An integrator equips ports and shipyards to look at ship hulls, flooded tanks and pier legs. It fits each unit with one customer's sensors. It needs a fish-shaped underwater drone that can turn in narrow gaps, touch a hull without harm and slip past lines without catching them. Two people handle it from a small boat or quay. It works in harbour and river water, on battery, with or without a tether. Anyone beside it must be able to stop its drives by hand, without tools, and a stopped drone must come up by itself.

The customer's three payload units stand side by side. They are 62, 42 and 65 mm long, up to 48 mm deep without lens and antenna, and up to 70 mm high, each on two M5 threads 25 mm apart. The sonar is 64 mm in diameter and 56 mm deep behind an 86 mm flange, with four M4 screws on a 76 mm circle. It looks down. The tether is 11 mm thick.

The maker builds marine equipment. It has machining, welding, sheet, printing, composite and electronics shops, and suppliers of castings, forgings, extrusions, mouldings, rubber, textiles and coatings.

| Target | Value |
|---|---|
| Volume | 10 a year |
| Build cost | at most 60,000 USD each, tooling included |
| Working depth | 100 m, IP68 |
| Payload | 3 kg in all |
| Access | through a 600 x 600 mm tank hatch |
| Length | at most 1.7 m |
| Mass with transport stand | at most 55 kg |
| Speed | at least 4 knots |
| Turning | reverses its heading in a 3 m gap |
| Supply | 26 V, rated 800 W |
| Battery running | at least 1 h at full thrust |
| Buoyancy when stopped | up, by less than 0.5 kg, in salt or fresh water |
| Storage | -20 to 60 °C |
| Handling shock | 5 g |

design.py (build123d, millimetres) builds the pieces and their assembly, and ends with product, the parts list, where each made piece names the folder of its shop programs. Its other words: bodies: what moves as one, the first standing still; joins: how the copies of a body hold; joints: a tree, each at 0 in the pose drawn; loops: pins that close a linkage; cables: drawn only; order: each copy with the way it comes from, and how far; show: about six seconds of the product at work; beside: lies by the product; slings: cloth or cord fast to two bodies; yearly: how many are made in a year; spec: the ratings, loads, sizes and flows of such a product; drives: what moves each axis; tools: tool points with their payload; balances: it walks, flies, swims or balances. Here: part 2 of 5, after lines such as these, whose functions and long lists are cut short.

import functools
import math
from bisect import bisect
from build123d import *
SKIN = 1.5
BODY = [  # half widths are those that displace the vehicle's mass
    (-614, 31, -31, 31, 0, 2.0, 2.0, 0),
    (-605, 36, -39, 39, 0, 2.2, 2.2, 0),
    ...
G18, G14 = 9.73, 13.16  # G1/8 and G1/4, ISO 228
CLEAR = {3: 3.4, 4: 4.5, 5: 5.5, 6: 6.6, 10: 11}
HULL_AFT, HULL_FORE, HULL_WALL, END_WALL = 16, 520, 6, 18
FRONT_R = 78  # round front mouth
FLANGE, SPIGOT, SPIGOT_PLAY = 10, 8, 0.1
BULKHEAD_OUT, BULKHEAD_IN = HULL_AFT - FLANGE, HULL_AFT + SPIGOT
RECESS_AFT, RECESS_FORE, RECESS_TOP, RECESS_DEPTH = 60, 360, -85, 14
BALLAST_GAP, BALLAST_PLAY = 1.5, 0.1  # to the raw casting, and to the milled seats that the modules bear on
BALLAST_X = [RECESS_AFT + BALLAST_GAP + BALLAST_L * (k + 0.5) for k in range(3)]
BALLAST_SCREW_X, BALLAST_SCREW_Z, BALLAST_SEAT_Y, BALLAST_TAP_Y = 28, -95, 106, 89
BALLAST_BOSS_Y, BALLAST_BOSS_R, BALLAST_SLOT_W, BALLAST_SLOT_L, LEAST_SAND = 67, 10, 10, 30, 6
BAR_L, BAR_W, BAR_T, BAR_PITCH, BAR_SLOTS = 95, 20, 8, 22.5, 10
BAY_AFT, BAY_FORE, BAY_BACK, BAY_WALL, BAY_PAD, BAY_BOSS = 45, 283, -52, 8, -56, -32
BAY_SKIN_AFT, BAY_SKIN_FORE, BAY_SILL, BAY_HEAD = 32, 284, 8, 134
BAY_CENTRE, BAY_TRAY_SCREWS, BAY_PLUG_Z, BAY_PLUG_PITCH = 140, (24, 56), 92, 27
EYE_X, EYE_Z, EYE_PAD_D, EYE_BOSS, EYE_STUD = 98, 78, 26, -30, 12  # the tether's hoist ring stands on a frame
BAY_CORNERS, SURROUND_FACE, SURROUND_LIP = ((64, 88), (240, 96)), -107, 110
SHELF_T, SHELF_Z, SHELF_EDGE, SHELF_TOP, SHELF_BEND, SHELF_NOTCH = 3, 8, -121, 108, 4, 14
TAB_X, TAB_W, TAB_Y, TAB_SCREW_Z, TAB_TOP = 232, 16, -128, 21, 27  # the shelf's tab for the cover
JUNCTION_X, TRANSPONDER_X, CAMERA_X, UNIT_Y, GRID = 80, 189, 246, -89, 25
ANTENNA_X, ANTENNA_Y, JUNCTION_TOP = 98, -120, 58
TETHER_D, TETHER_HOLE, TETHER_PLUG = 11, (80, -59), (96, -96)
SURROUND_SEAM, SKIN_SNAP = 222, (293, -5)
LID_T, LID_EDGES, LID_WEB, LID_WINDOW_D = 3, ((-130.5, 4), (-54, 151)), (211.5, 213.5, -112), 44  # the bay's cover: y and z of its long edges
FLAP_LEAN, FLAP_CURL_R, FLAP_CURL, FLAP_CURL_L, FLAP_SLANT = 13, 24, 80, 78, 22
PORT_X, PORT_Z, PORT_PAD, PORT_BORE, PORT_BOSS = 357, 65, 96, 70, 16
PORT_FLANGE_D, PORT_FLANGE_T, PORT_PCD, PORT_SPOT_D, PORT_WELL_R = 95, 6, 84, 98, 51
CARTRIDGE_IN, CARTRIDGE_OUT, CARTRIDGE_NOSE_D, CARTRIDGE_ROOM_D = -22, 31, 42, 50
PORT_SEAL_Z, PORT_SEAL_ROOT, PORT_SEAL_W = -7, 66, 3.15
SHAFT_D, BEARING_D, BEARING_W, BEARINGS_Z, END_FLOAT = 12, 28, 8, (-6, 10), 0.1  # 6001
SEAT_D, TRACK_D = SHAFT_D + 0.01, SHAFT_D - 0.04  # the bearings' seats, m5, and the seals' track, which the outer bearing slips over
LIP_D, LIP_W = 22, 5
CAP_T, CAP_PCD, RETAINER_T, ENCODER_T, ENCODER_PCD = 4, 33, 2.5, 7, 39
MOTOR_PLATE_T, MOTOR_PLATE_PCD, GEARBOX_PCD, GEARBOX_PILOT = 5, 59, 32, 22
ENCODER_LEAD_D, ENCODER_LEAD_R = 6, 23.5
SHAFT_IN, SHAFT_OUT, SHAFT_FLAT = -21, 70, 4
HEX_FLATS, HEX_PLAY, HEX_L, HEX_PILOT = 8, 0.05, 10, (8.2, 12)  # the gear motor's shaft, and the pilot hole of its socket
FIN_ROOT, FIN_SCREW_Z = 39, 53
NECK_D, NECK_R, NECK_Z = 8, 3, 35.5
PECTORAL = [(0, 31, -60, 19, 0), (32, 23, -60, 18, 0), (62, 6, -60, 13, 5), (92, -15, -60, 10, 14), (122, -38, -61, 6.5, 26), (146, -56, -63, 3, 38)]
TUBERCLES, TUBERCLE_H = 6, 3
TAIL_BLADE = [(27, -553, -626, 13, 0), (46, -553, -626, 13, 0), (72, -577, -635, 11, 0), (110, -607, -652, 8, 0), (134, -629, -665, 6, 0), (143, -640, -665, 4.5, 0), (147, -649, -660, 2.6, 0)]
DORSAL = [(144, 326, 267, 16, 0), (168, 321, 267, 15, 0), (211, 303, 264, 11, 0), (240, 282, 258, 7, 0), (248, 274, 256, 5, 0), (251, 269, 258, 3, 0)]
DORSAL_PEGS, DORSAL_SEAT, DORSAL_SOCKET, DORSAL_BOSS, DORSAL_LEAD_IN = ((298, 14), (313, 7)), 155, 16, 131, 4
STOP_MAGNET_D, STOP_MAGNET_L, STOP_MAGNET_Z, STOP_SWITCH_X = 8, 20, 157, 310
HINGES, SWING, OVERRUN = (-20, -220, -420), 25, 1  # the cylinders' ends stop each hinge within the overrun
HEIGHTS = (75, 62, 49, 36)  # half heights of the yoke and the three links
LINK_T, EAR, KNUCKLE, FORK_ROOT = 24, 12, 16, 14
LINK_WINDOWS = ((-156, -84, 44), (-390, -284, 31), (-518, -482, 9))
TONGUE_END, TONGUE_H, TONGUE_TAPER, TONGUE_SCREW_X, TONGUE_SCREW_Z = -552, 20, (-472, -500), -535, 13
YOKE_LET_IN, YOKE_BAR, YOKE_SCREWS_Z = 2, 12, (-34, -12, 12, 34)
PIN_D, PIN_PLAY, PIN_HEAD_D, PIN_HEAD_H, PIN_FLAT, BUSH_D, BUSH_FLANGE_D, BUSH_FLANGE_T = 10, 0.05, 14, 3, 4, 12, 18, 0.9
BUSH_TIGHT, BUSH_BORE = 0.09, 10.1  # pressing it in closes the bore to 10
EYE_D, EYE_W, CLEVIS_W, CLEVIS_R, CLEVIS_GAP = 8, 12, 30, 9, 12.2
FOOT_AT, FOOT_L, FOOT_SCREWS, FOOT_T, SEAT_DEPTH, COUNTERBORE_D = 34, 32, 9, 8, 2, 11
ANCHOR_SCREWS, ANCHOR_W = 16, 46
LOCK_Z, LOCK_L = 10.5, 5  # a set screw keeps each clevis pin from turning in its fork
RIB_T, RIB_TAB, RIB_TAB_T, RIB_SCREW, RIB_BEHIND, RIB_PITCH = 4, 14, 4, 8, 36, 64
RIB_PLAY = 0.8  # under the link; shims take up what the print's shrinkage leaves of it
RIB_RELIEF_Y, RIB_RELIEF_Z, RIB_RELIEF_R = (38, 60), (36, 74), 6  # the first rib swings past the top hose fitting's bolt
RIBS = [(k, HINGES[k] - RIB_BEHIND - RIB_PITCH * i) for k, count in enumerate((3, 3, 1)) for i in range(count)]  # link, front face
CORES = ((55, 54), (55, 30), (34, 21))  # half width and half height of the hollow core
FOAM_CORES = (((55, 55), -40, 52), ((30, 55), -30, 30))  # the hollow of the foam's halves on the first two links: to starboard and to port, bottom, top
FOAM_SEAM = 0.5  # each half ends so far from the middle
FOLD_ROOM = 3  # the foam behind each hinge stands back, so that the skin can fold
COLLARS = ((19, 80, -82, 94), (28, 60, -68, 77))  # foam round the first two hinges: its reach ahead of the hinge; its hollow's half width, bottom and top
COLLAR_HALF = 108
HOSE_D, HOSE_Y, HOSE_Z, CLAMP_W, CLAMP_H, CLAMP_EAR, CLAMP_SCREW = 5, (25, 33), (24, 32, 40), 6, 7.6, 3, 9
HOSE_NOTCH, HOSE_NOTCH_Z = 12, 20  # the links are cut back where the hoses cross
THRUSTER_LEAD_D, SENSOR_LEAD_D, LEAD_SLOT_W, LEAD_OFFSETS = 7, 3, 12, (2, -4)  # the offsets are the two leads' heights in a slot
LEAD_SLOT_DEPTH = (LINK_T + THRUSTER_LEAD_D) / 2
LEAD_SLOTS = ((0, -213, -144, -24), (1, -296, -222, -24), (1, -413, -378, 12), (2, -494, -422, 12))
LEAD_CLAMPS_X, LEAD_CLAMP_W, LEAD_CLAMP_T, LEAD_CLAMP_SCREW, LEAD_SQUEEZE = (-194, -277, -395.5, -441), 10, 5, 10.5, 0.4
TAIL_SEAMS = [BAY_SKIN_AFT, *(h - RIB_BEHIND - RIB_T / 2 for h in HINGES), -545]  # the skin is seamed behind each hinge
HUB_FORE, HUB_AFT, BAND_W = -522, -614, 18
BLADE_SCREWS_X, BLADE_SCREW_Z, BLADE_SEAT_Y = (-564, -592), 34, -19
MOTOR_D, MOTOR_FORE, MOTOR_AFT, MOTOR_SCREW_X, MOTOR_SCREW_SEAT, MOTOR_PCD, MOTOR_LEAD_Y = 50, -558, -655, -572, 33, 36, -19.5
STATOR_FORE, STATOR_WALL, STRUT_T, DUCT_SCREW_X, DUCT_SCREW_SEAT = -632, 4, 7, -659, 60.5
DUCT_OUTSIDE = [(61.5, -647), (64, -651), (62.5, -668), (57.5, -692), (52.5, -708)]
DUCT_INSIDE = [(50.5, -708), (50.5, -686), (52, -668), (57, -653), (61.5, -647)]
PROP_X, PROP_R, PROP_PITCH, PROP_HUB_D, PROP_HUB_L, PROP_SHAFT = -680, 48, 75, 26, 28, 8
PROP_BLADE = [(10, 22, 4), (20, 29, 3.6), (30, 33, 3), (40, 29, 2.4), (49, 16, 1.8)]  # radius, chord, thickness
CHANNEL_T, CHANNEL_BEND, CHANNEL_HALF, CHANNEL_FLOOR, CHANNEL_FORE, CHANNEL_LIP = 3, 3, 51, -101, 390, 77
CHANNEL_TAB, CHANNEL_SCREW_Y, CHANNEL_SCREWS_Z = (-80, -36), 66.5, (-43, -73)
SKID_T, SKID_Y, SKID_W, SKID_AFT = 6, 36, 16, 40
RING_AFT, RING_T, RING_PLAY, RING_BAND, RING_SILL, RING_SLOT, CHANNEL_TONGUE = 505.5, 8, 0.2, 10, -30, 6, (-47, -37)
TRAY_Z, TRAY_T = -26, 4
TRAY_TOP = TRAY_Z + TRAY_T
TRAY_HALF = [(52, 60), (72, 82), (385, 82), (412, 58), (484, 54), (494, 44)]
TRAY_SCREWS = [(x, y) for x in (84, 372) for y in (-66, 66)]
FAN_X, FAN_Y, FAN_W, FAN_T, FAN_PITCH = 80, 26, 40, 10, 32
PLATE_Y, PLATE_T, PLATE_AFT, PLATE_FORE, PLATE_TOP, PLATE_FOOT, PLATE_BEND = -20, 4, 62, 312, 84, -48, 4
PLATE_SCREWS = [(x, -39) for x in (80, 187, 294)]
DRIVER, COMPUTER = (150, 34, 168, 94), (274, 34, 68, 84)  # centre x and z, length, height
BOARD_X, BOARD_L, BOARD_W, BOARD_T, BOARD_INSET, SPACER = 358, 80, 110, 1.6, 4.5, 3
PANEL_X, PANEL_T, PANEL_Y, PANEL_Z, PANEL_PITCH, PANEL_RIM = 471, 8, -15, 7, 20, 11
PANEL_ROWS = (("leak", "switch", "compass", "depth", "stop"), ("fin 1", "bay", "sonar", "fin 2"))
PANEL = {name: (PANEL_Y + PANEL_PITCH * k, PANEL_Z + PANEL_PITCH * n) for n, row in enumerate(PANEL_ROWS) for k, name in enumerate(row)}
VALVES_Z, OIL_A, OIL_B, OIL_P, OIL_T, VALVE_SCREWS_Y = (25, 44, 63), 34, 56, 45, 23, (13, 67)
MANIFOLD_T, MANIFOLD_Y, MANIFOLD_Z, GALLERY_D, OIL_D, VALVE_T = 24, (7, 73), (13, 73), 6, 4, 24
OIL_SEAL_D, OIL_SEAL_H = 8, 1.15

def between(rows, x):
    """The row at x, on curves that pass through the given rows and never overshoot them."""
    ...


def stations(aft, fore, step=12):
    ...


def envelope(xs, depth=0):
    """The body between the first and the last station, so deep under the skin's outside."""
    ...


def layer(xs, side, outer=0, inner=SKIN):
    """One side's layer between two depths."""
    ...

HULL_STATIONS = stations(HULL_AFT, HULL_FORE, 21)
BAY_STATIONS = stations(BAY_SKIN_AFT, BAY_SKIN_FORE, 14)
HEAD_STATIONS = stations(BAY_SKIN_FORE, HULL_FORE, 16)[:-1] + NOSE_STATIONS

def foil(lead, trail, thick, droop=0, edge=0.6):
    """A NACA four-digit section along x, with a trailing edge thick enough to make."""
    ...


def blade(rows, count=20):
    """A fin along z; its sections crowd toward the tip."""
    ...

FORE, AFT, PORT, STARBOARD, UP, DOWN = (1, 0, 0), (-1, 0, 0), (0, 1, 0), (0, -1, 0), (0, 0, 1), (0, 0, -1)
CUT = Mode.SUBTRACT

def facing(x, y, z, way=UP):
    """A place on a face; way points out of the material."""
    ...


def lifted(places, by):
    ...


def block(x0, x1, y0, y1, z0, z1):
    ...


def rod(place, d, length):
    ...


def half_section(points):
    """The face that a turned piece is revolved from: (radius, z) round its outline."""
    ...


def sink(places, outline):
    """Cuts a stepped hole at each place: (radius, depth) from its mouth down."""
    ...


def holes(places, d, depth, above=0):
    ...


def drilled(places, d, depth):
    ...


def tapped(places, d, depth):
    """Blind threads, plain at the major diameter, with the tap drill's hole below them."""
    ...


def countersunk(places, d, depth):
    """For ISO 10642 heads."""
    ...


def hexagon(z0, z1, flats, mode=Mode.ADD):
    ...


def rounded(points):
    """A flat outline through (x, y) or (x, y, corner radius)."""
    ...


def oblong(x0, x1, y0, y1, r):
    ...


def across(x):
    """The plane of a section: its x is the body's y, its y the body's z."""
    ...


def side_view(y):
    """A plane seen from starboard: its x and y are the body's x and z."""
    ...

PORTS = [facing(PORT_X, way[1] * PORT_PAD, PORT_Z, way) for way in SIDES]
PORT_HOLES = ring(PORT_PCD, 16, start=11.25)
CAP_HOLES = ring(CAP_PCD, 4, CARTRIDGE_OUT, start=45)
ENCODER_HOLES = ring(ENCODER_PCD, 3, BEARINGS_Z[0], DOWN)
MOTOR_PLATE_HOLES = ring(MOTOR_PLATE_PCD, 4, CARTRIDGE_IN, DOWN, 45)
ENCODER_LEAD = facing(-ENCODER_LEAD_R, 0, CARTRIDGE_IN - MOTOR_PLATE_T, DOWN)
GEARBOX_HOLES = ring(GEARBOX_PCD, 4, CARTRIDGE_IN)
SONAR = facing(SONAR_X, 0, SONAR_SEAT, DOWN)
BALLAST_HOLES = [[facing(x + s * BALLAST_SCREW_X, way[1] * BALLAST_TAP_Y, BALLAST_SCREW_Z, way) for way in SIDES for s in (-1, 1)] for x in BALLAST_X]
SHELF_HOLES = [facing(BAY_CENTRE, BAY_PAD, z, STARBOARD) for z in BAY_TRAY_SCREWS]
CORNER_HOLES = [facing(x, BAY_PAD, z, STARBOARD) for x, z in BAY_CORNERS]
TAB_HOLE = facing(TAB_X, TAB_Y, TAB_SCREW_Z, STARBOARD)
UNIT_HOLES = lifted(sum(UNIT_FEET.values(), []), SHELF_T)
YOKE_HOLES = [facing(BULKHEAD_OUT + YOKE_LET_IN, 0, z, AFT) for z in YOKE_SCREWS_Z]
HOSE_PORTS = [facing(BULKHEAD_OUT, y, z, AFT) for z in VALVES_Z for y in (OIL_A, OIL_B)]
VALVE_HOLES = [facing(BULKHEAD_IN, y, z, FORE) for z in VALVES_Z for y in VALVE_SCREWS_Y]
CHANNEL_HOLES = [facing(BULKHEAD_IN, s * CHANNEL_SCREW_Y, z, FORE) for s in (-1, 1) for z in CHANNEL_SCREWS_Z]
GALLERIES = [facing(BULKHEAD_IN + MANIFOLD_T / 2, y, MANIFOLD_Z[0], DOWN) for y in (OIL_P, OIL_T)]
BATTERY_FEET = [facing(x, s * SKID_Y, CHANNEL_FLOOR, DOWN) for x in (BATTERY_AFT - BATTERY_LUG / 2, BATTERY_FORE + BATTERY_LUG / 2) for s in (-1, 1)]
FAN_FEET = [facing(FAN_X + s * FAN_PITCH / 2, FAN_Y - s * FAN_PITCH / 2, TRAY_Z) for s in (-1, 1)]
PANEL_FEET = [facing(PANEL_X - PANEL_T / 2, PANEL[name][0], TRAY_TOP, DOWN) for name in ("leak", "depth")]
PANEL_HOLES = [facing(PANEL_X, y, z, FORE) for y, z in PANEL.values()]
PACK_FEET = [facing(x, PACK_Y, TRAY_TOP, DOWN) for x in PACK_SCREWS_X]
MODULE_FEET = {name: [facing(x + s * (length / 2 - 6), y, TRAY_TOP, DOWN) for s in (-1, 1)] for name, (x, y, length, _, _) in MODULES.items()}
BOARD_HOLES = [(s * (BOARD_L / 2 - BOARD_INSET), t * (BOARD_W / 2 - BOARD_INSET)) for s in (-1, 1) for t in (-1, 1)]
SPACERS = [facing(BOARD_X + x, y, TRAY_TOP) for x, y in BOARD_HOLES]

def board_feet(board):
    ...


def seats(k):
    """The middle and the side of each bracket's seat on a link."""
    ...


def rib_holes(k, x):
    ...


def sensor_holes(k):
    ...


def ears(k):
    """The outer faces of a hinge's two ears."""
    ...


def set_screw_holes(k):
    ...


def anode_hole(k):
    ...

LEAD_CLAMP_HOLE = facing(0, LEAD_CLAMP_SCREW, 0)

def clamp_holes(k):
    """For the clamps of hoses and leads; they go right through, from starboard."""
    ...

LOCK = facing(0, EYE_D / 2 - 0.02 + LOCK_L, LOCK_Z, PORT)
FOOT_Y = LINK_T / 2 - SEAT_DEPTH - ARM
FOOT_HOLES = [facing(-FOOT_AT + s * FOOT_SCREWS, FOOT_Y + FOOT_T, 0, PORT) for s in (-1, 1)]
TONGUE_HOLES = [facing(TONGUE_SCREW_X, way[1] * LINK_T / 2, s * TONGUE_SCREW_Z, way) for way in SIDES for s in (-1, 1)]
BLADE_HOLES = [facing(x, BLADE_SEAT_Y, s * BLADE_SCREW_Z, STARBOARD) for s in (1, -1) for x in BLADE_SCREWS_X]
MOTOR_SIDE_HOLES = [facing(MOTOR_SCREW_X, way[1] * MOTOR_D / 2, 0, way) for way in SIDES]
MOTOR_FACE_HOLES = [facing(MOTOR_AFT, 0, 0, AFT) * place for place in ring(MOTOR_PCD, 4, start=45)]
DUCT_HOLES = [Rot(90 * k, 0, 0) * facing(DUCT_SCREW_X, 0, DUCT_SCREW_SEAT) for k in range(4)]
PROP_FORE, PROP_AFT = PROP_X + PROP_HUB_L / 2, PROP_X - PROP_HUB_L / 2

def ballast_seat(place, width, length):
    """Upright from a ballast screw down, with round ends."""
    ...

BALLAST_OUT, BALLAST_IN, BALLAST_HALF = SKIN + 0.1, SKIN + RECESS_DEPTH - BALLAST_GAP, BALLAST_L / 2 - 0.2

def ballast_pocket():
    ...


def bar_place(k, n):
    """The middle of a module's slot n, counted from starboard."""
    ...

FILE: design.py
def make_ballast_shell(k):
    """It stands clear of the raw casting and bears on four pads. Its slots or its pocket open forward, where its neighbour shuts them."""
    xs = stations(BALLAST_X[k] - BALLAST_HALF, BALLAST_X[k] + BALLAST_HALF, 20)
    with BuildPart() as shell:
        for side in (-1, 1):
            add(layer(xs, side, BALLAST_OUT, BALLAST_IN))
        split(bisect_by=Plane.XY.offset(RECESS_TOP - BALLAST_GAP), keep=Keep.BOTTOM)
        for place in lifted(BALLAST_HOLES[k], BALLAST_PLAY):
            add(Solid.extrude(ballast_seat(place, BALLAST_SLOT_W - 1, 6), Plane(place).z_dir * 30) & envelope(xs, BALLAST_IN - 1))
        if k < 2:
            with Locations(*(bar_place(k, n) * Pos(1, 0, 0) for n in range(BAR_SLOTS))):
                Box(BAR_L + 2.4, BAR_W + 0.5, BAR_T + 0.5, mode=CUT)
        else:
            add(ballast_pocket(), mode=CUT)
        seat = BALLAST_SEAT_Y - BALLAST_TAP_Y
        sink(BALLAST_HOLES[k], [(4.4, -40), (4.4, -seat), (2.5, -seat), (2.5, 2)])
    return shell.part


def make_ballast_fill():
    with BuildPart() as fill:
        add(ballast_pocket())
    return fill.part


def make_trim_bar():
    with BuildPart() as bar:
        Box(BAR_L, BAR_W, BAR_T)
    return bar.part


# ---------------------------------------------------------------- payload bay
SHELF_AFT, SHELF_FORE = BAY_AFT + 2, BAY_FORE - 2
SHELF_GRID = [facing(BAY_CENTRE + x, UNIT_Y + y, SHELF_Z, DOWN) for x in (-GRID / 2, GRID / 2) for y in (-GRID, 0)]  # M5 on a 25 mm grid


def angle_section(a, b, corner, t, bend):
    """Sheet bent square: a and b are its legs' ends and corner its heel, all on the inside faces."""
    u, v = ((Vector(p) - Vector(corner)).normalized() * t for p in (a, b))
    outer = [Vector(b) - u, Vector(corner) - u - v, Vector(a) - v]
    return rounded([a, (*corner, bend), b, (outer[0].X, outer[0].Y), (outer[1].X, outer[1].Y, bend + t), (outer[2].X, outer[2].Y)])


def shelf_notch():
    """Clears the tether's eye, the bay's connector and the main switch."""
    return oblong(EYE_X - SHELF_NOTCH - 3, BAY_CENTRE + BAY_PLUG_PITCH + SHELF_NOTCH, EYE_Z - SHELF_NOTCH, SHELF_TOP + 20, 10)


def make_payload_shelf():
    back, top = BAY_PAD - SHELF_T, SHELF_Z + SHELF_T
    with BuildPart() as shelf:
        extrude(across(SHELF_AFT) * angle_section((SHELF_EDGE, top), (back, SHELF_TOP), (back, top), SHELF_T, SHELF_BEND), SHELF_FORE - SHELF_AFT)
        holes(lifted(SHELF_HOLES + CORNER_HOLES, SHELF_T) + UNIT_HOLES + SHELF_GRID, CLEAR[5], SHELF_T)
        extrude(side_view(BAY_PAD) * shelf_notch(), SHELF_T, dir=STARBOARD, mode=CUT)
        heel = (TAB_Y + SHELF_T, top)
        extrude(across(TAB_X) * angle_section((SHELF_EDGE + 1, top), (heel[0], TAB_TOP), heel, SHELF_T, SHELF_BEND), TAB_W / 2, both=True)
        holes([TAB_HOLE], 4, SHELF_T)
    return shelf.part


SPACER_TUBE_D = 8  # the surround's screw is tightened on a tube, not on the foam


def surround_cores():
    """The tether's slot and a pocket over the shelf's fore screw, both open to the back."""
    slot = oblong(TETHER_HOLE[0] - 14, EYE_X + 22, -84, BAY_PAD + 7, 7)
    return [Solid.extrude(Plane.XY.offset(SURROUND_LIP - 6) * slot, (0, 0, 60)), rod(CORNER_HOLES[1], 9, SHELF_T + 6)]


def make_bay_surround():
    """The tan arch of closed-cell foam that gives the bay its roof; the tether passes through it."""
    back = BAY_PAD - SHELF_T
    arch = [(SHELF_AFT, 66), (80, 66), (80, SURROUND_LIP, 3), (200, SURROUND_LIP, 3), (211, 81), (SHELF_FORE, 81), (SHELF_FORE, 170), (SHELF_AFT, 170)]
    with BuildPart() as surround:
        extrude(side_view(back) * rounded(arch), 90)
        add(envelope(HULL_STATIONS, SKIN + LID_T + 0.3), mode=Mode.INTERSECT)
        add(block(SHELF_AFT, SHELF_FORE, SURROUND_FACE, -150, 0, SURROUND_LIP - 1), mode=CUT)
        add(block(SURROUND_SEAM - 0.6, SURROUND_SEAM + 0.6, SURROUND_FACE + 1.2, -150, 0, SURROUND_LIP - 6), mode=CUT)
        add(surround_cores(), mode=CUT)
        holes(lifted(CORNER_HOLES[:1], BAY_PAD - SURROUND_FACE), SPACER_TUBE_D + 0.3, BAY_PAD - SURROUND_FACE)
    return surround.part


LENS = facing(CAMERA_X + 4, UNIT_Y - 18, 43, STARBOARD)
LID_CHORD = [Vector(BAY_CENTRE + GRID, y, z) for y, z in LID_EDGES]
LID_PLANE = Plane((LID_CHORD[0] + LID_CHORD[1]) / 2, x_dir=FORE, z_dir=Vector(FORE).cross(LID_CHORD[1] - LID_CHORD[0]))


def make_bay_cover():
    """The fairing that shuts the bay, flush with the hull. It is held by the cover screw in the shelf's tab, and by the surround's screw in place of its washer."""
    xs, (web_aft, web_fore, web_y) = stations(SHELF_AFT, SHELF_FORE, 14), LID_WEB
    corner = CORNER_HOLES[0] * Pos(0, 0, BAY_PAD - SURROUND_FACE)
    mast = [(77, 22), (ANTENNA_X + 13, 22), (ANTENNA_X + 13, 116), (ANTENNA_X - 11, 116), (ANTENNA_X - 11, 60), (77, 60)]
    with BuildPart() as cover:
        add(block(web_aft, web_fore, web_y, -150, 14, SURROUND_LIP - 10))
        add([rod(corner, 16, 30), rod(TAB_HOLE * Pos(0, 0, 0.1), 10, 10)])
        add(envelope(xs, SKIN + LID_T / 2), mode=Mode.INTERSECT)
        add(layer(xs, -1, SKIN, SKIN + LID_T))
        split(bisect_by=LID_PLANE, keep=Keep.TOP)
        split(bisect_by=Plane.XY.offset(LID_EDGES[0][1]), keep=Keep.TOP)
        sink([corner], [(5, -30), (5, -2), (CLEAR[5] / 2, -2), (CLEAR[5] / 2, 1)])
        holes([TAB_HOLE], CLEAR[4], 0, above=10)
        holes([LENS], LID_WINDOW_D, 0, above=40)  # openings for camera, antenna and tether
        extrude(side_view(-90) * rounded([(x, z, 4) for x, z in mast]), 50, dir=STARBOARD, mode=CUT)
        extrude(Plane.XY.offset(120) * oblong(TETHER_HOLE[0] - 14, TETHER_HOLE[0] + 16, -76, -30, 8), 50, mode=CUT)
    return cover.part


# ---------------------------------------------------------------- pectoral cartridge
def cartridge_outside():
    spigot, flange, nose = PORT_BORE / 2 - 0.02, PORT_FLANGE_D / 2, CARTRIDGE_NOSE_D / 2
    return [(spigot - 1, CARTRIDGE_IN), (spigot, CARTRIDGE_IN + 2), (spigot, 0), (flange, 0), (flange, PORT_FLANGE_T - 0.5),
            (flange - 0.5, PORT_FLANGE_T), (nose + 2, PORT_FLANGE_T), (nose, PORT_FLANGE_T + 2), (nose, CARTRIDGE_OUT)]


def cartridge_inside():
    """From the outer end inward: two lip seals, a land, both bearings, the encoder's room."""
    seals, shoulder, room = CARTRIDGE_OUT - 2 * LIP_W, BEARINGS_Z[1] + BEARING_W + END_FLOAT, CARTRIDGE_ROOM_D / 2
    return [(LIP_D / 2 + 0.5, CARTRIDGE_OUT), (LIP_D / 2, CARTRIDGE_OUT - 1), (LIP_D / 2, seals), (8, seals), (8, shoulder + 1), (12, shoulder + 1), (12, shoulder),
            (BEARING_D / 2, shoulder), (BEARING_D / 2, BEARINGS_Z[0] + 0.5), (BEARING_D / 2 + 0.5, BEARINGS_Z[0]), (room, BEARINGS_Z[0]),
            (room, CARTRIDGE_IN + 0.5), (room + 0.5, CARTRIDGE_IN)]


def make_cartridge_housing():
    with BuildPart() as housing:
        revolve(half_section(cartridge_outside() + cartridge_inside()), Axis.Z)
        with BuildSketch(Plane.XY.offset(PORT_SEAL_Z)):
            Circle(PORT_BORE)
            Circle(PORT_SEAL_ROOT / 2, mode=CUT)
        extrude(amount=PORT_SEAL_W / 2, both=True, mode=CUT)
        holes(lifted(PORT_HOLES, PORT_FLANGE_T), CLEAR[3], PORT_FLANGE_T)
        tapped(CAP_HOLES + ENCODER_HOLES + MOTOR_PLATE_HOLES, 3, 7.5)
    return housing.part


CAP_OUTLINE = [(7, CARTRIDGE_OUT), (CARTRIDGE_NOSE_D / 2, CARTRIDGE_OUT), (CARTRIDGE_NOSE_D / 2, CARTRIDGE_OUT + CAP_T - 0.8),
               (CARTRIDGE_NOSE_D / 2 - 0.8, CARTRIDGE_OUT + CAP_T), (7, CARTRIDGE_OUT + CAP_T)]


def make_seal_cap():
    with BuildPart() as cap:
        revolve(half_section(CAP_OUTLINE), Axis.Z)
        countersunk(lifted(CAP_HOLES, CAP_T), 3, CAP_T)
    return cap.part


RETAINER_D, RETAINER_BORE = CARTRIDGE_ROOM_D - 1, 24


def make_bearing_retainer():
    with BuildPart() as retainer:
        with BuildSketch(Plane.XY.offset(BEARINGS_Z[0])):
            Circle(RETAINER_D / 2)
            Circle(RETAINER_BORE / 2, mode=CUT)
        extrude(amount=-RETAINER_T)
        holes(lifted(ENCODER_HOLES, RETAINER_T), CLEAR[3], RETAINER_T)
    return retainer.part


MOTOR_FACE, MOTOR_PILOT_T = CARTRIDGE_IN - MOTOR_PLATE_T, 2
MOTOR_PLATE_R, MOTOR_PILOT_R = PORT_BORE / 2 - 1, CARTRIDGE_ROOM_D / 2 - 0.03
MOTOR_PLATE_OUTLINE = [(GEARBOX_PILOT / 2, MOTOR_FACE), (MOTOR_PLATE_R - 0.5, MOTOR_FACE), (MOTOR_PLATE_R, MOTOR_FACE + 0.5), (MOTOR_PLATE_R, CARTRIDGE_IN),
                       (MOTOR_PILOT_R, CARTRIDGE_IN), (MOTOR_PILOT_R, CARTRIDGE_IN + MOTOR_PILOT_T - 0.5), (MOTOR_PILOT_R - 0.5, CARTRIDGE_IN + MOTOR_PILOT_T),
                       (GEARBOX_PILOT / 2, CARTRIDGE_IN + MOTOR_PILOT_T)]


def make_motor_plate():
    with BuildPart() as plate:
        revolve(half_section(MOTOR_PLATE_OUTLINE), Axis.Z)
        holes(lifted(MOTOR_PLATE_HOLES, MOTOR_PLATE_T), CLEAR[3], MOTOR_PLATE_T)
        holes([ENCODER_LEAD], ENCODER_LEAD_D, MOTOR_PLATE_T + MOTOR_PILOT_T)
        countersunk(lifted(GEARBOX_HOLES, MOTOR_PILOT_T), 3, MOTOR_PLATE_T + MOTOR_PILOT_T)
    return plate.part


COLLAR = (BEARINGS_Z[0] + BEARING_W, BEARINGS_Z[1])
SEAT_END = COLLAR[1] + BEARING_W
SHAFT_OUTLINE = [(0, SHAFT_IN), (SHAFT_D / 2 - 0.5, SHAFT_IN), (SEAT_D / 2, SHAFT_IN + 0.5), (SEAT_D / 2, COLLAR[0]), (7.5, COLLAR[0]), (7.5, COLLAR[1]),
                 (SEAT_D / 2, COLLAR[1]), (SEAT_D / 2, SEAT_END), (TRACK_D / 2, SEAT_END + 1), (TRACK_D / 2, SHAFT_OUT - 2), (SHAFT_D / 2 - 0.8, SHAFT_OUT), (0, SHAFT_OUT)]


def make_fin_shaft():
    with BuildPart() as shaft:
        revolve(half_section(SHAFT_OUTLINE), Axis.Z)
        with Locations((0, 0, NECK_Z)):
            Torus(NECK_D / 2 + NECK_R, NECK_R, mode=CUT)
        add(block(-SHAFT_D, SHAFT_D, -SHAFT_FLAT, -SHAFT_D, FIN_ROOT, SHAFT_OUT), mode=CUT)
        drilled([facing(0, 0, SHAFT_IN, DOWN)], *HEX_PILOT)
        hexagon(SHAFT_IN, SHAFT_IN + HEX_L, HEX_FLATS + HEX_PLAY, CUT)
        holes([facing(0, -SHAFT_FLAT, FIN_SCREW_Z, STARBOARD)], 4, SHAFT_D)
    return shaft.part


FIN_SCREW_SEAT = 6.8


def make_starboard_fin():
    """A dive plane with a scalloped leading edge and a drooping tip."""
    span = PECTORAL[-1][0]
    sections = []
    for s in stations(0, span, span / (6 * TUBERCLES)):
        lead, trail, thick, droop = between(PECTORAL, s)
        wave = TUBERCLE_H * math.sin(2 * math.pi * TUBERCLES * s / span) * min(1, (lead - trail) / 30)
        sections.append(foil(lead + wave, trail, thick, droop).moved(Location((0, 0, FIN_ROOT + s))))
    with BuildPart() as fin:
        add(Solid.make_loft(sections))
        with BuildSketch(Plane.XY.offset(FIN_ROOT)):
            Circle(SHAFT_D / 2 + 0.13)
            with Locations((0, -SHAFT_FLAT - SHAFT_D / 2)):
                Rectangle(2 * SHAFT_D, SHAFT_D, mode=CUT)
        extrude(amount=SHAFT_OUT - FIN_ROOT + 0.5, mode=CUT)
        sink([facing(0, -FIN_SCREW_SEAT, FIN_SCREW_Z, STARBOARD)], [(4.1, -8), (4.1, 0), (CLEAR[4] / 2, 0), (CLEAR[4] / 2, 4)])
    return fin.part


def make_port_fin():
    with BuildPart() as fin:
        add(make_starboard_fin())
        mirror(about=Plane.XZ, mode=Mode.REPLACE)
    return fin.part


DORSAL_PEG_END = DORSAL_SEAT - DORSAL_SOCKET + 0.5
DORSAL_RING_Z = DORSAL_PEG_END + 4


def make_dorsal_fin():
    """The stop key: it plugs into the hull on an O-ring, under which a flute vents the socket.
    Its magnet is up in the blade, so a fin that snaps off at its pegs stops the drives too."""
    (main, main_d), _ = DORSAL_PEGS
    with BuildPart() as fin:
        add(blade(DORSAL))
        add(envelope(stations(250, 340, 15)), mode=CUT)
        for x, d in DORSAL_PEGS:
            add(rod(facing(x, 0, DORSAL_PEG_END), d - 0.4, DORSAL_SOCKET + 4))
        with BuildSketch(facing(main, 0, DORSAL_RING_Z)):
            Circle(main_d / 2)
            Circle(main_d / 2 - 1.2, mode=CUT)
        extrude(amount=1.1, both=True, mode=CUT)
        add(block(main - main_d / 2, main - main_d / 2 + 1.8, -0.6, 0.6, DORSAL_PEG_END, DORSAL_RING_Z + 3), mode=CUT)
        holes([facing(main, 0, DORSAL_PEG_END, DOWN)], STOP_MAGNET_D + 0.2, STOP_MAGNET_Z + STOP_MAGNET_L - DORSAL_PEG_END)
    return fin.part


# ---------------------------------------------------------------- tail
def link_outline(k):
    """A link seen from the side: knuckles in front, and a fork or the hub's tongue behind."""
    h, fore, root = HEIGHTS[k + 1], HINGES[k] + LINK_T / 2, HINGES[k] - FORK_ROOT
    half = [(root, h - KNUCKLE, 6), (fore, h - KNUCKLE), (fore, h)]
    if k < 2:
        aft, crotch = HINGES[k + 1] - LINK_T / 2, HINGES[k + 1] + FORK_ROOT + 5
        half += [(aft, h), (aft, h - EAR), (crotch, h - EAR, 6)]
    else:
        half += [(TONGUE_TAPER[0], h), (TONGUE_TAPER[1], TONGUE_H, 10), (TONGUE_END, TONGUE_H, 2)]
    upper = list(half)
    if k < 2:
        upper[:1] = [(root, HOSE_NOTCH_Z), (root - HOSE_NOTCH, HOSE_NOTCH_Z, 6), (root - HOSE_NOTCH, h - KNUCKLE, 6)]
    if k < 1:
        upper[-1:] = [(crotch + HOSE_NOTCH, h - EAR, 6), (crotch + HOSE_NOTCH, HOSE_NOTCH_Z, 6), (crotch, HOSE_NOTCH_Z)]
    return rounded(upper + [(x, -z, *r) for x, z, *r in half[::-1]])


def link_window(k):
    aft, fore, high = LINK_WINDOWS[k]
    return oblong(aft, fore, -high, high, 8)


def link_plan(aft, fore):
    """Seen from above, with its ends rounded about the hinges."""
    with BuildSketch() as plan:
        SlotCenterPoint(((aft + fore) / 2, 0), (fore, 0), LINK_T)
    return plan.face()


def seat_outline(x):
    return oblong(x - FOOT_L / 2 - 0.05, x + FOOT_L / 2 + 0.05, -CLEVIS_W / 2 - 4, CLEVIS_W / 2 + 4, 3.5)


def seat_holes(k):
    return [facing(x + s * FOOT_SCREWS, -LINK_T / 2, 0, STARBOARD) for x in sorted({x for x, _ in seats(k)}) for s in (-1, 1)]


def lead_slots(k):
    return [oblong(aft, fore, z - LEAD_SLOT_W / 2, z + LEAD_SLOT_W / 2, 5.5) for link, aft, fore, z in LEAD_SLOTS if link == k]

def make_link(k):
    h = HEIGHTS[k + 1]
    with BuildPart() as link:
        extrude(Plane.XZ * (link_outline(k) - link_window(k)), LINK_T / 2, both=True)
        extrude(link_plan(HINGES[k + 1] if k < 2 else HUB_AFT, HINGES[k]), h, both=True, mode=Mode.INTERSECT)
        holes([facing(HINGES[k], 0, h)], PIN_D, 2 * h)
        holes(set_screw_holes(k), 4, LINK_T / 2)
        for x, side in seats(k):
            extrude(side_view(side * LINK_T / 2) * seat_outline(x), side * SEAT_DEPTH, mode=CUT)
        for slot in lead_slots(k):
            extrude(side_view(-LINK_T / 2) * slot, LEAD_SLOT_DEPTH, dir=PORT, mode=CUT)
        holes(seat_holes(k), 6, LINK_T)
        holes(clamp_holes(k), 4, LINK_T)
        tapped([anode_hole(k)], 5, 10)
        tapped([place for link_k, x in RIBS if link_k == k for place in rib_holes(k, x)], 4, 9.5)
        if k < 2:
            holes([facing(HINGES[k + 1], 0, h)], BUSH_D, 2 * h)
            tapped(sensor_holes(k + 1), 3, 8)
        else:
            holes(TONGUE_HOLES[:2], 5, LINK_T)
    return link.part


def yoke_outline():
    h, back, aft = HEIGHTS[0], BULKHEAD_OUT + YOKE_LET_IN, HINGES[0] - LINK_T / 2
    upper = [(back, h), (aft, h), (aft, h - EAR), (back - YOKE_BAR, h - EAR, 3.5)]
    return rounded(upper + [(x, -z, *r) for x, z, *r in upper[::-1]])


def make_yoke():
    with BuildPart() as yoke:
        extrude(Plane.XZ * yoke_outline(), LINK_T / 2, both=True)
        extrude(link_plan(HINGES[0], HULL_AFT), HEIGHTS[0], both=True, mode=Mode.INTERSECT)
        holes(ears(0)[:1], BUSH_D, 2 * HEIGHTS[0])
        holes(lifted(YOKE_HOLES, YOKE_BAR), CLEAR[6], YOKE_BAR)
        tapped(sensor_holes(0), 3, 8)
    return yoke.part


def bracket_outline():
    """Round its pin; the foot lies toward -x on the link's side."""
    heel, toe = -FOOT_AT - FOOT_L / 2, -FOOT_AT + FOOT_L / 2
    return rounded([(heel, FOOT_Y), (toe, FOOT_Y), (toe, FOOT_Y + 5.5, 5.5), (CLEVIS_R, -CLEVIS_R, 8), (CLEVIS_R, CLEVIS_R, 8), (-CLEVIS_R, CLEVIS_R, 8), (heel, FOOT_Y + 12, 4)])


CLEVIS_THROAT = -11


def make_cylinder_bracket():
    with BuildPart() as bracket:
        extrude(bracket_outline(), CLEVIS_W / 2, both=True)
        add(block(CLEVIS_THROAT, 2 * CLEVIS_R, FOOT_Y, 2 * CLEVIS_R, -CLEVIS_GAP / 2, CLEVIS_GAP / 2), mode=CUT)
        holes([facing(0, 0, CLEVIS_W / 2)], EYE_D, CLEVIS_W)
        holes([LOCK], 4, LOCK_L + 2, above=1)
        sink(FOOT_HOLES, [(COUNTERBORE_D / 2, -30), (COUNTERBORE_D / 2, 0), (CLEAR[6] / 2, 0), (CLEAR[6] / 2, FOOT_T)])
    return bracket.part


ANCHOR_BACK = BULKHEAD_OUT - HINGES[0]


def anchor_outline():
    upper = [(ANCHOR_BACK, ANCHOR_W / 2), (ANCHOR_BACK - FOOT_T, ANCHOR_W / 2, 1), (ANCHOR_BACK - FOOT_T, CLEVIS_R - 1, 3), (-CLEVIS_R, CLEVIS_R - 1, 7)]
    return rounded(upper + [(x, -y, *r) for x, y, *r in upper[::-1]])


def anchor_holes():
    return [facing(ANCHOR_BACK - FOOT_T, s * ANCHOR_SCREWS, 0, AFT) for s in (-1, 1)]


def make_anchor_clevis():
    with BuildPart() as anchor:
        extrude(anchor_outline(), CLEVIS_W / 2, both=True)
        add(block(-2 * CLEVIS_R, -CLEVIS_THROAT, -ANCHOR_W, ANCHOR_W, -CLEVIS_GAP / 2, CLEVIS_GAP / 2), mode=CUT)
        holes([facing(0, 0, CLEVIS_W / 2)], EYE_D, CLEVIS_W)
        holes([LOCK], 4, LOCK_L + 2)
        holes(anchor_holes(), CLEAR[6], FOOT_T)
    return anchor.part


PIN_R, PIN_L, PIN_FLAT_Z = (PIN_D - PIN_PLAY) / 2, EAR + 1 + KNUCKLE, -(EAR + 1 + KNUCKLE / 2)
PIN_OUTLINE = [(0, -PIN_L), (PIN_R - 0.8, -PIN_L), (PIN_R, 0.8 - PIN_L), (PIN_R, 0.1), (PIN_HEAD_D / 2, 0.1), (PIN_HEAD_D / 2, PIN_HEAD_H - 0.4),
               (PIN_HEAD_D / 2 - 0.4, PIN_HEAD_H), (0, PIN_HEAD_H)]
MAGNET_POCKET = (6.1, 3)


def make_hinge_pin():
    with BuildPart() as pin:
        revolve(half_section(PIN_OUTLINE), Axis.Z)
        add(block(PIN_FLAT, PIN_D, -PIN_D, PIN_D, PIN_FLAT_Z - 2.5, PIN_FLAT_Z + 2.5), mode=CUT)
        holes([facing(0, 0, PIN_HEAD_H)], *MAGNET_POCKET)
    return pin.part


BUSH_R = (BUSH_D + BUSH_TIGHT) / 2
BUSH_OUTLINE = [(BUSH_BORE / 2, -EAR - BUSH_FLANGE_T), (BUSH_FLANGE_D / 2, -EAR - BUSH_FLANGE_T), (BUSH_FLANGE_D / 2, -EAR), (BUSH_R, -EAR),
                (BUSH_R, -1), (BUSH_R - 0.3, 0), (BUSH_BORE / 2, 0)]


def make_hinge_bush():
    with BuildPart() as bush:
        revolve(half_section(BUSH_OUTLINE), Axis.Z)
    return bush.part


CLEVIS_PIN_R, CLIP_Z, CLIP_GROOVE = EYE_D / 2 - 0.02, -CLEVIS_W / 2 - 0.2, (6, 0.75)  # DIN 6799 6
CLEVIS_PIN_OUTLINE = [(0, CLIP_Z - 3), (CLEVIS_PIN_R - 0.5, CLIP_Z - 3), (CLEVIS_PIN_R, CLIP_Z - 2.5), (CLEVIS_PIN_R, CLEVIS_W / 2), (6, CLEVIS_W / 2),
                      (6, CLEVIS_W / 2 + 1.6), (5.6, CLEVIS_W / 2 + 2), (0, CLEVIS_W / 2 + 2)]


def make_clevis_pin():
    with BuildPart() as pin:
        revolve(half_section(CLEVIS_PIN_OUTLINE), Axis.Z)
        with BuildSketch(Plane.XY.offset(CLIP_Z)):
            Circle(EYE_D)
            Circle(CLIP_GROOVE[0] / 2, mode=CUT)
        extrude(amount=-CLIP_GROOVE[1], mode=CUT)
    return pin.part


CLAMP_HOLE = facing(CLAMP_SCREW, CLAMP_EAR, 0, PORT)


def make_hose_clamp():
    """Two hoses snap into it, in bores with flared mouths."""
    bores, r, half = [y - LINK_T / 2 for y in HOSE_Y], HOSE_D / 2 + 0.05, CLAMP_W / 2
    with BuildPart() as clamp:
        outline = [(-half, 0), (CLAMP_SCREW + 5, 0), (CLAMP_SCREW + 5, CLAMP_EAR, 1), (half, CLAMP_EAR, 1.5), (half, bores[1] + 5, 1), (-half, bores[1] + 5, 1)]
        extrude(rounded(outline), CLAMP_H / 2, both=True)
        sink([facing(half, y, 0, FORE) for y in bores], [(r + 0.5, 0), (r, 1.5), (r, CLAMP_W - 1.5), (r + 0.5, CLAMP_W)])
        add([block(-half, half, y - 2, y + 2, 0, CLAMP_H) for y in bores], mode=CUT)
        holes([CLAMP_HOLE], CLEAR[4], CLAMP_EAR)
    return clamp.part


def make_lead_clamp():
    """An ear on the link's side, and a tongue that reaches into the slot: its saddle bears on the thruster's lead, its finger on the sensor's."""
    half, ear, finger = LEAD_SLOT_W / 2 - 0.2, LEAD_CLAMP_SCREW + 5.5, LEAD_OFFSETS[1] + SENSOR_LEAD_D / 2 + 0.5
    thick, thin = (d - LEAD_SQUEEZE - LEAD_SLOT_DEPTH for d in (THRUSTER_LEAD_D, SENSOR_LEAD_D))
    outline = [(-half, thin), (finger, thin), (finger, thick - 1.2), (half, thick - 1.2), (half, 0), (ear, 0), (ear, LEAD_CLAMP_T, 1.5), (-half, LEAD_CLAMP_T, 1.5)]
    with BuildPart() as clamp:
        extrude(across(0) * rounded(outline), LEAD_CLAMP_W / 2, both=True)
        r = THRUSTER_LEAD_D / 2
        sink([facing(LEAD_CLAMP_W / 2, LEAD_OFFSETS[0], thick - r, FORE)], [(r + 0.2, 0), (r, 1.5), (r, LEAD_CLAMP_W - 1.5), (r + 0.2, LEAD_CLAMP_W)])
        holes(lifted([LEAD_CLAMP_HOLE], LEAD_CLAMP_T), CLEAR[4], LEAD_CLAMP_T)
    return clamp.part


def tail_core(k, over, under):
    """The hollow that link, cylinders, hoses and leads run through, with so much room over and under the link."""
    (half, high), slot, h = CORES[k], LINK_T / 2 + 0.2, HEIGHTS[k + 1]
    right = [(slot, h + over), (slot, high, 2), (half, high, 10), (half, -high, 10), (slot, -high, 2), (slot, -h - under)]
    return rounded(right + [(-y, z, *r) for y, z, *r in right[::-1]])


def rib_seats(k, x):
    """Where a rib's tabs bear: on the link above, on its shim below."""
    upper, lower = rib_holes(k, x)
    return [upper, *lifted([lower], RIB_PLAY)]


def make_rib(n, keep=None):
    """A former for the skin, with two tabs for its link; a whole one lies on its side, as on the printer's bed."""
    k, x = RIBS[n]
    with BuildPart() as rib:
        add(envelope(stations(x - RIB_T, x), SKIN))
        extrude(across(x) * tail_core(k, 0, RIB_PLAY), -RIB_T, mode=CUT)
        for z in (seat.position.Z for seat in rib_seats(k, x)):
            add(block(x, x + RIB_TAB, -10, 10, z, z + math.copysign(RIB_TAB_T, z)))
        holes(lifted(rib_seats(k, x), RIB_TAB_T), CLEAR[4], RIB_TAB_T)
        if keep == Keep.TOP:
            extrude(across(x) * oblong(*RIB_RELIEF_Y, *RIB_RELIEF_Z, RIB_RELIEF_R), -RIB_T, mode=CUT)
        if keep:  # the first rib is wider than the printer's bed and comes in halves
            split(bisect_by=Plane.XY, keep=keep)
        else:
            add(rib.part.rotate(Axis.X, 90), mode=Mode.REPLACE)
    return rib.part


# The foam behind each rib but the last on each of the first two links: its link, aft end, front end, and how far its flanks stand back.
FOAMS = [(k, RIBS[n + 1][1] + 0.5 if k < 2 else HUB_FORE, x - RIB_T, FOLD_ROOM * (x == HINGES[k] - RIB_BEHIND))
         for n, (k, x) in enumerate(RIBS) if k == 2 or RIBS[n + 1][0] == k]


def foam_outside(n):
    _, aft, fore, back = FOAMS[n]
    return envelope(stations(aft, fore), SKIN + back * (n < 4) + 1.5 * (n == 4))


def foam_core(n, side):
    """The room for the link and its works; for a half, also all that lies on the other side."""
    k = FOAMS[n][0]
    if not side:
        return tail_core(k, 0.2, 0.2)
    (halves, bottom, top), slot, h = FOAM_CORES[k], LINK_T / 2 + 0.2, HEIGHTS[k + 1] + RIB_TAB_T + 6
    upper = [(-132, 144), (FOAM_SEAM, 144), (FOAM_SEAM, h), (slot, h), (slot, top, 2), (halves[side > 0], top, 10)]
    lower = [(halves[side > 0], bottom, 10), (slot, bottom, 2), (slot, -h), (FOAM_SEAM, -h), (FOAM_SEAM, -164), (-132, -164)]
    return rounded([(side * y, z, *r) for y, z, *r in upper + lower])


def make_tail_foam(n, side=0):
    """Over cylinders and hoses it comes in halves, which pull off sideways; the last is a whole ring."""
    _, aft, fore, _ = FOAMS[n]
    with BuildPart() as foam:
        add(foam_outside(n))
        extrude(across(aft) * foam_core(n, side), fore - aft, dir=FORE, mode=CUT)
    return foam.part


def collar_wedge(k):
    """The room that a hinge's collar may fill: its front slopes back by the hinge's swing."""
    turn = math.radians(SWING + OVERRUN)
    tip, slope = HINGES[k] + COLLARS[k][0] / math.cos(turn), math.tan(turn)
    half = [(HINGES[k] - 80, COLLAR_HALF), (tip - COLLAR_HALF * slope, COLLAR_HALF), (tip - 8 * slope, 8)]
    return Solid.extrude(Plane.XY.offset(-180) * rounded(half + [(x, -y) for x, y in half[::-1]]), (0, 0, 350))


def collar_outside(k):
    return envelope(stations(HINGES[k] - RIB_BEHIND, HINGES[k] + COLLARS[k][0] + 3, 16), SKIN + 3)


def collar_hollow(k, side):
    """The room round the hinge, and all that lies on the other side."""
    _, half, bottom, top = COLLARS[k]
    outline = [(half, bottom, 24), (half, top, 24), (1, top), (1, 150), (-132, 150), (-132, -164), (1, -164), (1, bottom)]
    return Solid.extrude(across(HINGES[k] - RIB_BEHIND) * rounded([(side * y, z, *r) for y, z, *r in outline]), (80, 0, 0))


def make_foam_collar(k, side):
    """One half; it comes off sideways and lays the hinge bare."""
    with BuildPart() as collar:
        add(collar_outside(k))
        add(collar_wedge(k), mode=Mode.INTERSECT)
        add(collar_hollow(k, side), mode=CUT)
    return collar.part


# ---------------------------------------------------------------- tail fin and thruster
TONGUE_SEAT = 16


def make_fin_hub():
    root, lead, trail, thick, _ = TAIL_BLADE[0]
    with BuildPart() as hub:
        add(envelope(stations(HUB_AFT, HUB_FORE, 7), SKIN))
        sink([facing(HUB_AFT, 0, 0, AFT)], [(MOTOR_D / 2 + 1, 0), (MOTOR_D / 2 + 0.15, 1), (MOTOR_D / 2 + 0.15, MOTOR_FORE - HUB_AFT)])
        add(block(TONGUE_END - 0.5, HUB_FORE, -LINK_T / 2 - 0.1, LINK_T / 2 + 0.1, -TONGUE_H - 0.1, TONGUE_H + 0.1), mode=CUT)
        extrude(across(MOTOR_FORE) * oblong(MOTOR_LEAD_Y - 7, 5, -7, 7, 6), HUB_FORE - MOTOR_FORE, mode=CUT)  # passes the thruster's plug, before the hub goes on its tongue
        socket = Face(foil(lead + 0.4, trail, thick + 0.5, edge=0.9))
        for s in (-1, 1):
            extrude(Plane.XY.offset(s * root) * socket, 30, dir=(0, 0, s), mode=CUT)
        sink(BLADE_HOLES, [(3.7, -20), (3.7, 0), (1.9, 0), (1.9, -BLADE_SEAT_Y), (1.4, -BLADE_SEAT_Y), (1.4, 40)])
        sink(lifted(TONGUE_HOLES, TONGUE_SEAT), [(4.7, -20), (4.7, 0), (CLEAR[5] / 2, 0), (CLEAR[5] / 2, TONGUE_SEAT)])
        sink(lifted(MOTOR_SIDE_HOLES, MOTOR_SCREW_SEAT - MOTOR_D / 2), [(4, -12), (4, 0), (CLEAR[4] / 2, 0), (CLEAR[4] / 2, 10)])
    return hub.part


def make_tail_blade():
    root, *section = TAIL_BLADE[0]
    with BuildPart() as fin:
        add(blade(TAIL_BLADE[1:]))
        extrude(Plane.XY.offset(root) * Face(foil(*section)), TAIL_BLADE[1][0] - root, dir=UP)
        holes(BLADE_HOLES[:2], 3.7, -2 * BLADE_SEAT_Y)
    return fin.part


def duct_section():
    with BuildSketch() as section:
        with BuildLine():
            outside = Spline([(x, r) for r, x in DUCT_OUTSIDE])
            inside = Spline([(x, r) for r, x in DUCT_INSIDE])
            Line(outside @ 1, inside @ 0)
        make_face()
    return section.face()


def make_duct():
    with BuildPart() as duct:
        revolve(duct_section(), Axis.X)
        sink(DUCT_HOLES, [(3, -6), (3, 0), (1.6, 0), (1.6, 10)])
    return duct.part


def make_duct_stator():
    """A cup on the motor's end with four struts that carry the duct."""
    r, aft = MOTOR_D / 2 + STATOR_WALL, MOTOR_AFT - STATOR_WALL
    strut = rounded([(STATOR_FORE, r - 1), (DUCT_INSIDE[-1][1] - 2, 59), (DUCT_SCREW_X - 5, 59), (DUCT_SCREW_X - 5, 42), (aft, r - 1)])
    with BuildPart() as stator:
        for k in range(4):
            extrude(Plane.XY.rotated((90 * k, 0, 0)) * strut, STRUT_T / 2, both=True)
        revolve(duct_section(), Axis.X, mode=CUT)
        add(rod(facing(aft, 0, 0, FORE), 2 * r, STATOR_FORE - aft))
        sink([facing(STATOR_FORE, 0, 0, FORE)], [(MOTOR_D / 2 + 1, 0), (MOTOR_D / 2 + 0.15, 1), (MOTOR_D / 2 + 0.15, STATOR_FORE - MOTOR_AFT),
                                                 (7, STATOR_FORE - MOTOR_AFT), (7, STATOR_FORE - aft)])
        holes(lifted(MOTOR_FACE_HOLES, STATOR_WALL), CLEAR[3], STATOR_WALL)
        holes(DUCT_HOLES, 2.3, 18)
    return stator.part


def make_propeller():
    sections = [foil(chord / 2, -chord / 2, thick, edge=0.45).moved(Location((PROP_X, 0, r), (0, 0, 90 - math.degrees(math.atan2(PROP_PITCH, 2 * math.pi * r)))))
                for r, chord, thick in PROP_BLADE]
    with BuildPart() as propeller:
        add(Solid.make_loft(sections))
        add(rod(facing(PROP_AFT, 0, 0, FORE), 2 * PROP_R, PROP_HUB_L), mode=Mode.INTERSECT)
        one = propeller.part
        for turn in (120, 240):
            add(one.rotate(Axis.X, turn))
        revolve(rounded([(PROP_FORE, 0), (PROP_FORE, PROP_HUB_D / 2), (PROP_AFT + 5, PROP_HUB_D / 2, 6), (PROP_AFT, 8), (PROP_AFT, 0)]), Axis.X)
        holes([facing(PROP_FORE, 0, 0, FORE)], PROP_SHAFT + 0.2, PROP_HUB_L)
        add(block(PROP_FORE - 3, PROP_FORE, -9.5, 9.5, -1.6, 1.6), mode=CUT)  # for the drive pin
    return propeller.part


# ---------------------------------------------------------------- chassis
def make_manifold():
    """Pressure and tank galleries run up from below; each valve's two working ports go straight through."""
    face = BULKHEAD_IN + MANIFOLD_T
    with BuildPart() as manifold:
        extrude(across(BULKHEAD_IN) * manifold_outline(), MANIFOLD_T)
        holes(lifted(VALVE_HOLES, MANIFOLD_T), CLEAR[4], MANIFOLD_T)
        sink(oil_seats(), [(OIL_SEAL_D / 2, 0), (OIL_SEAL_D / 2, OIL_SEAL_H), (OIL_D / 2, OIL_SEAL_H), (OIL_D / 2, MANIFOLD_T)])
        holes([facing(face, y, z, FORE) for z in VALVES_Z for y in (OIL_P, OIL_T)], OIL_D, MANIFOLD_T / 2)
        drilled(GALLERIES, GALLERY_D, GALLERY_L)
        tapped(GALLERIES, G18, 9)  # G1/8, ISO 228
    return manifold.part


GALLERY_L = VALVES_Z[-1] + 3 - MANIFOLD_Z[0]


def manifold_outline():
    return oblong(*MANIFOLD_Y, *MANIFOLD_Z, 4)


def oil_seats():
    return lifted(HOSE_PORTS, -FLANGE - SPIGOT)


def channel_horn():
    """A wall's run forward to the ring, seen from the side."""
    low, high = CHANNEL_TONGUE
    return rounded([(CHANNEL_FORE, CHANNEL_FLOOR + 10), (RING_AFT - HULL_WALL, low - 5), (RING_AFT - 0.5, low - 5), (RING_AFT - 0.5, low), (RING_AFT + RING_T, low, 3),
                    (RING_AFT + RING_T, high, 3), (CHANNEL_FORE, high)])


def make_battery_channel():
    """A hat section that carries everything in the hull, between two tabs on the bulkhead and two tongues in the front ring."""
    t, r, w = CHANNEL_T, CHANNEL_BEND, CHANNEL_HALF
    aft = BULKHEAD_IN + t + r + 1
    right = [(w, CHANNEL_FLOOR, r), (w, TRAY_Z, r + t), (CHANNEL_LIP, TRAY_Z), (CHANNEL_LIP, TRAY_Z - t), (w + t, TRAY_Z - t, r), (w + t, CHANNEL_FLOOR - t, r + t)]
    with BuildPart() as channel:
        extrude(across(aft) * rounded(right + [(-y, z, *c) for y, z, *c in right[::-1]]), CHANNEL_FORE - aft)
        for s in (-1, 1):
            tab = angle_section((aft, s * (w + t)), (BULKHEAD_IN + t, s * (CHANNEL_LIP - 3)), (BULKHEAD_IN + t, s * (w + t)), t, r)
            extrude(Plane.XY.offset(CHANNEL_TAB[0]) * tab, CHANNEL_TAB[1] - CHANNEL_TAB[0])
            extrude(side_view(s * w) * channel_horn(), t, dir=(0, s, 0))
        holes(lifted(CHANNEL_HOLES + BATTERY_FEET, t), CLEAR[5], t)
        holes([facing(x, y, TRAY_Z) for x, y in TRAY_SCREWS], CLEAR[4], t)
    return channel.part


SKID_HOLES = [facing(place.position.X, 0, 0, DOWN) for place in BATTERY_FEET[::2]]


def skid_outline():
    return oblong(SKID_AFT, CHANNEL_FORE, -SKID_W / 2, SKID_W / 2, 7)


def make_skid():
    with BuildPart() as skid:
        extrude(skid_outline(), SKID_T)
        countersunk(SKID_HOLES, 5, SKID_T)
    return skid.part


def ring_outline():
    with BuildSketch() as window:
        Circle(FRONT_R - RING_BAND)
        split(bisect_by=Plane.XZ.offset(-RING_SILL), keep=Keep.BOTTOM)
        fillet(window.vertices(), 8)
    with BuildSketch() as outline:
        Circle(FRONT_R - RING_PLAY)
        add(window.sketch, mode=CUT)
        with Locations(*((s * (CHANNEL_HALF + CHANNEL_T + RING_PLAY - RING_SLOT / 2), sum(CHANNEL_TONGUE) / 2) for s in (-1, 1))):
            Rectangle(RING_SLOT, CHANNEL_TONGUE[1] - CHANNEL_TONGUE[0] + 2 * RING_PLAY, mode=CUT)
    return outline.face()


def make_chassis_ring():
    """It sits in the bored front mouth, shut in by the cover's spigot. The slots' outer edges guide the tongues."""
    with BuildPart() as support:
        extrude(across(RING_AFT) * ring_outline(), RING_T, dir=FORE)
    return support.part


def panel_outline():
    (wide, low), (narrow, top) = ([v + PANEL_RIM for v in PANEL[row[-1]]] for row in PANEL_ROWS)
    starboard = PANEL_Y - PANEL_RIM
    return rounded([(starboard, TRAY_TOP), (narrow - 2, TRAY_TOP), (wide, PANEL_Z - 8, 8), (wide, low, 8), (narrow, low, 4), (narrow, top, 8), (starboard, top, 8)])


def make_plug_panel():
    with BuildPart() as panel:
        extrude(across(PANEL_X) * panel_outline(), PANEL_T, dir=AFT)
        holes(PANEL_HOLES, 12, PANEL_T)
        tapped(PANEL_FEET, 4, 14)
    return panel.part


TRAY_SLOT, FAN_HOLE_D = (402, 426, -16, 10), FAN_W - 3


def tray_outline():
    return rounded([(x, y, 6) for x, y in TRAY_HALF] + [(x, -y, 6) for x, y in TRAY_HALF[::-1]])


def make_equipment_tray():
    with BuildPart() as tray:
        extrude(Plane.XY.offset(TRAY_Z) * (tray_outline() - oblong(*TRAY_SLOT, 5)), TRAY_T)
        holes([facing(x, y, TRAY_TOP) for x, y in TRAY_SCREWS], CLEAR[4], TRAY_T)
        holes(lifted(PACK_FEET, TRAY_T), CLEAR[5], TRAY_T)
        holes(lifted(PANEL_FEET, TRAY_T), CLEAR[4], TRAY_T)
        holes([facing(FAN_X, FAN_Y, TRAY_TOP)], FAN_HOLE_D, TRAY_T)
        holes([facing(x, y, TRAY_TOP) for x, y in PLATE_SCREWS] + SPACERS + lifted(sum(MODULE_FEET.values(), FAN_FEET), TRAY_T), CLEAR[3], TRAY_T)
    return tray.part


def make_clear_plate():
    heel = (PLATE_Y - PLATE_T, TRAY_TOP + PLATE_T)
    with BuildPart() as plate:
        extrude(across(PLATE_AFT) * angle_section((PLATE_FOOT, heel[1]), (heel[0], PLATE_TOP), heel, PLATE_T, PLATE_BEND), PLATE_FORE - PLATE_AFT)
        holes(lifted(board_feet(DRIVER) + board_feet(COMPUTER), PLATE_T) + [facing(x, y, heel[1]) for x, y in PLATE_SCREWS], CLEAR[3], PLATE_T)
    return plate.part


def make_control_board():
    with BuildPart() as board:
        with BuildSketch():
            Rectangle(BOARD_L, BOARD_W)
            with Locations(*BOARD_HOLES):
                Circle(1.6, mode=CUT)
        extrude(amount=BOARD_T)
    return board.part


# ---------------------------------------------------------------- skin
SKIN_PORT_D, SKIN_SONAR_D, SKIN_TETHER_D = CARTRIDGE_NOSE_D + 2, 50, 24


def head_skin_holes():
    """Place and size: both fin hubs, the sonar's window and the dorsal fin's pegs."""
    return [*((port * Pos(0, 0, 40), SKIN_PORT_D) for port in PORTS), (SONAR * Pos(0, 0, 24), SKIN_SONAR_D),
            *((facing(x, 0, DORSAL_SEAT + 8), d + 1) for x, d in DORSAL_PEGS)]


def make_head_skin():
    with BuildPart() as skin:
        add(envelope(HEAD_STATIONS + [BODY[-1][0]]))
        add(envelope(HEAD_STATIONS, SKIN), mode=CUT)
        for place, d in head_skin_holes():
            holes([place], d, 22)
    return skin.part


def make_port_skin():
    with BuildPart() as skin:
        add(layer(BAY_STATIONS, 1))
    return skin.part


def make_belly_skin():
    with BuildPart() as skin:
        add(layer(BAY_STATIONS, -1))
        split(bisect_by=Plane.XY.offset(BAY_SILL), keep=Keep.BOTTOM)
    return skin.part


def make_back_skin():
    with BuildPart() as skin:
        add(layer(BAY_STATIONS, -1))
        split(bisect_by=Plane.XY.offset(BAY_HEAD), keep=Keep.TOP)
        holes([facing(*TETHER_HOLE, 155)], SKIN_TETHER_D, 22)
    return skin.part


def sleeve_stations(k):
    return stations(TAIL_SEAMS[k + 1], TAIL_SEAMS[k], 10)


def make_tail_sleeve(k):
    with BuildPart() as sleeve:
        add(envelope(sleeve_stations(k)))
        add(envelope(sleeve_stations(k), SKIN), mode=CUT)
    return sleeve.part


def flap_outline():
    """The bay's flap, laid flat. y runs up the line where its front corner curls out; the sewn edge slants across the top."""
    c, s = math.cos(math.radians(FLAP_SLANT)), math.sin(math.radians(FLAP_SLANT))
    hanging = [(0, 0), (-218, 0), (-218, -46), (-130, -50), (-100, -70)]
    return [(x * c - z * s, x * s + z * c) for x, z in hanging] + [(0, -FLAP_CURL_L - 14)]
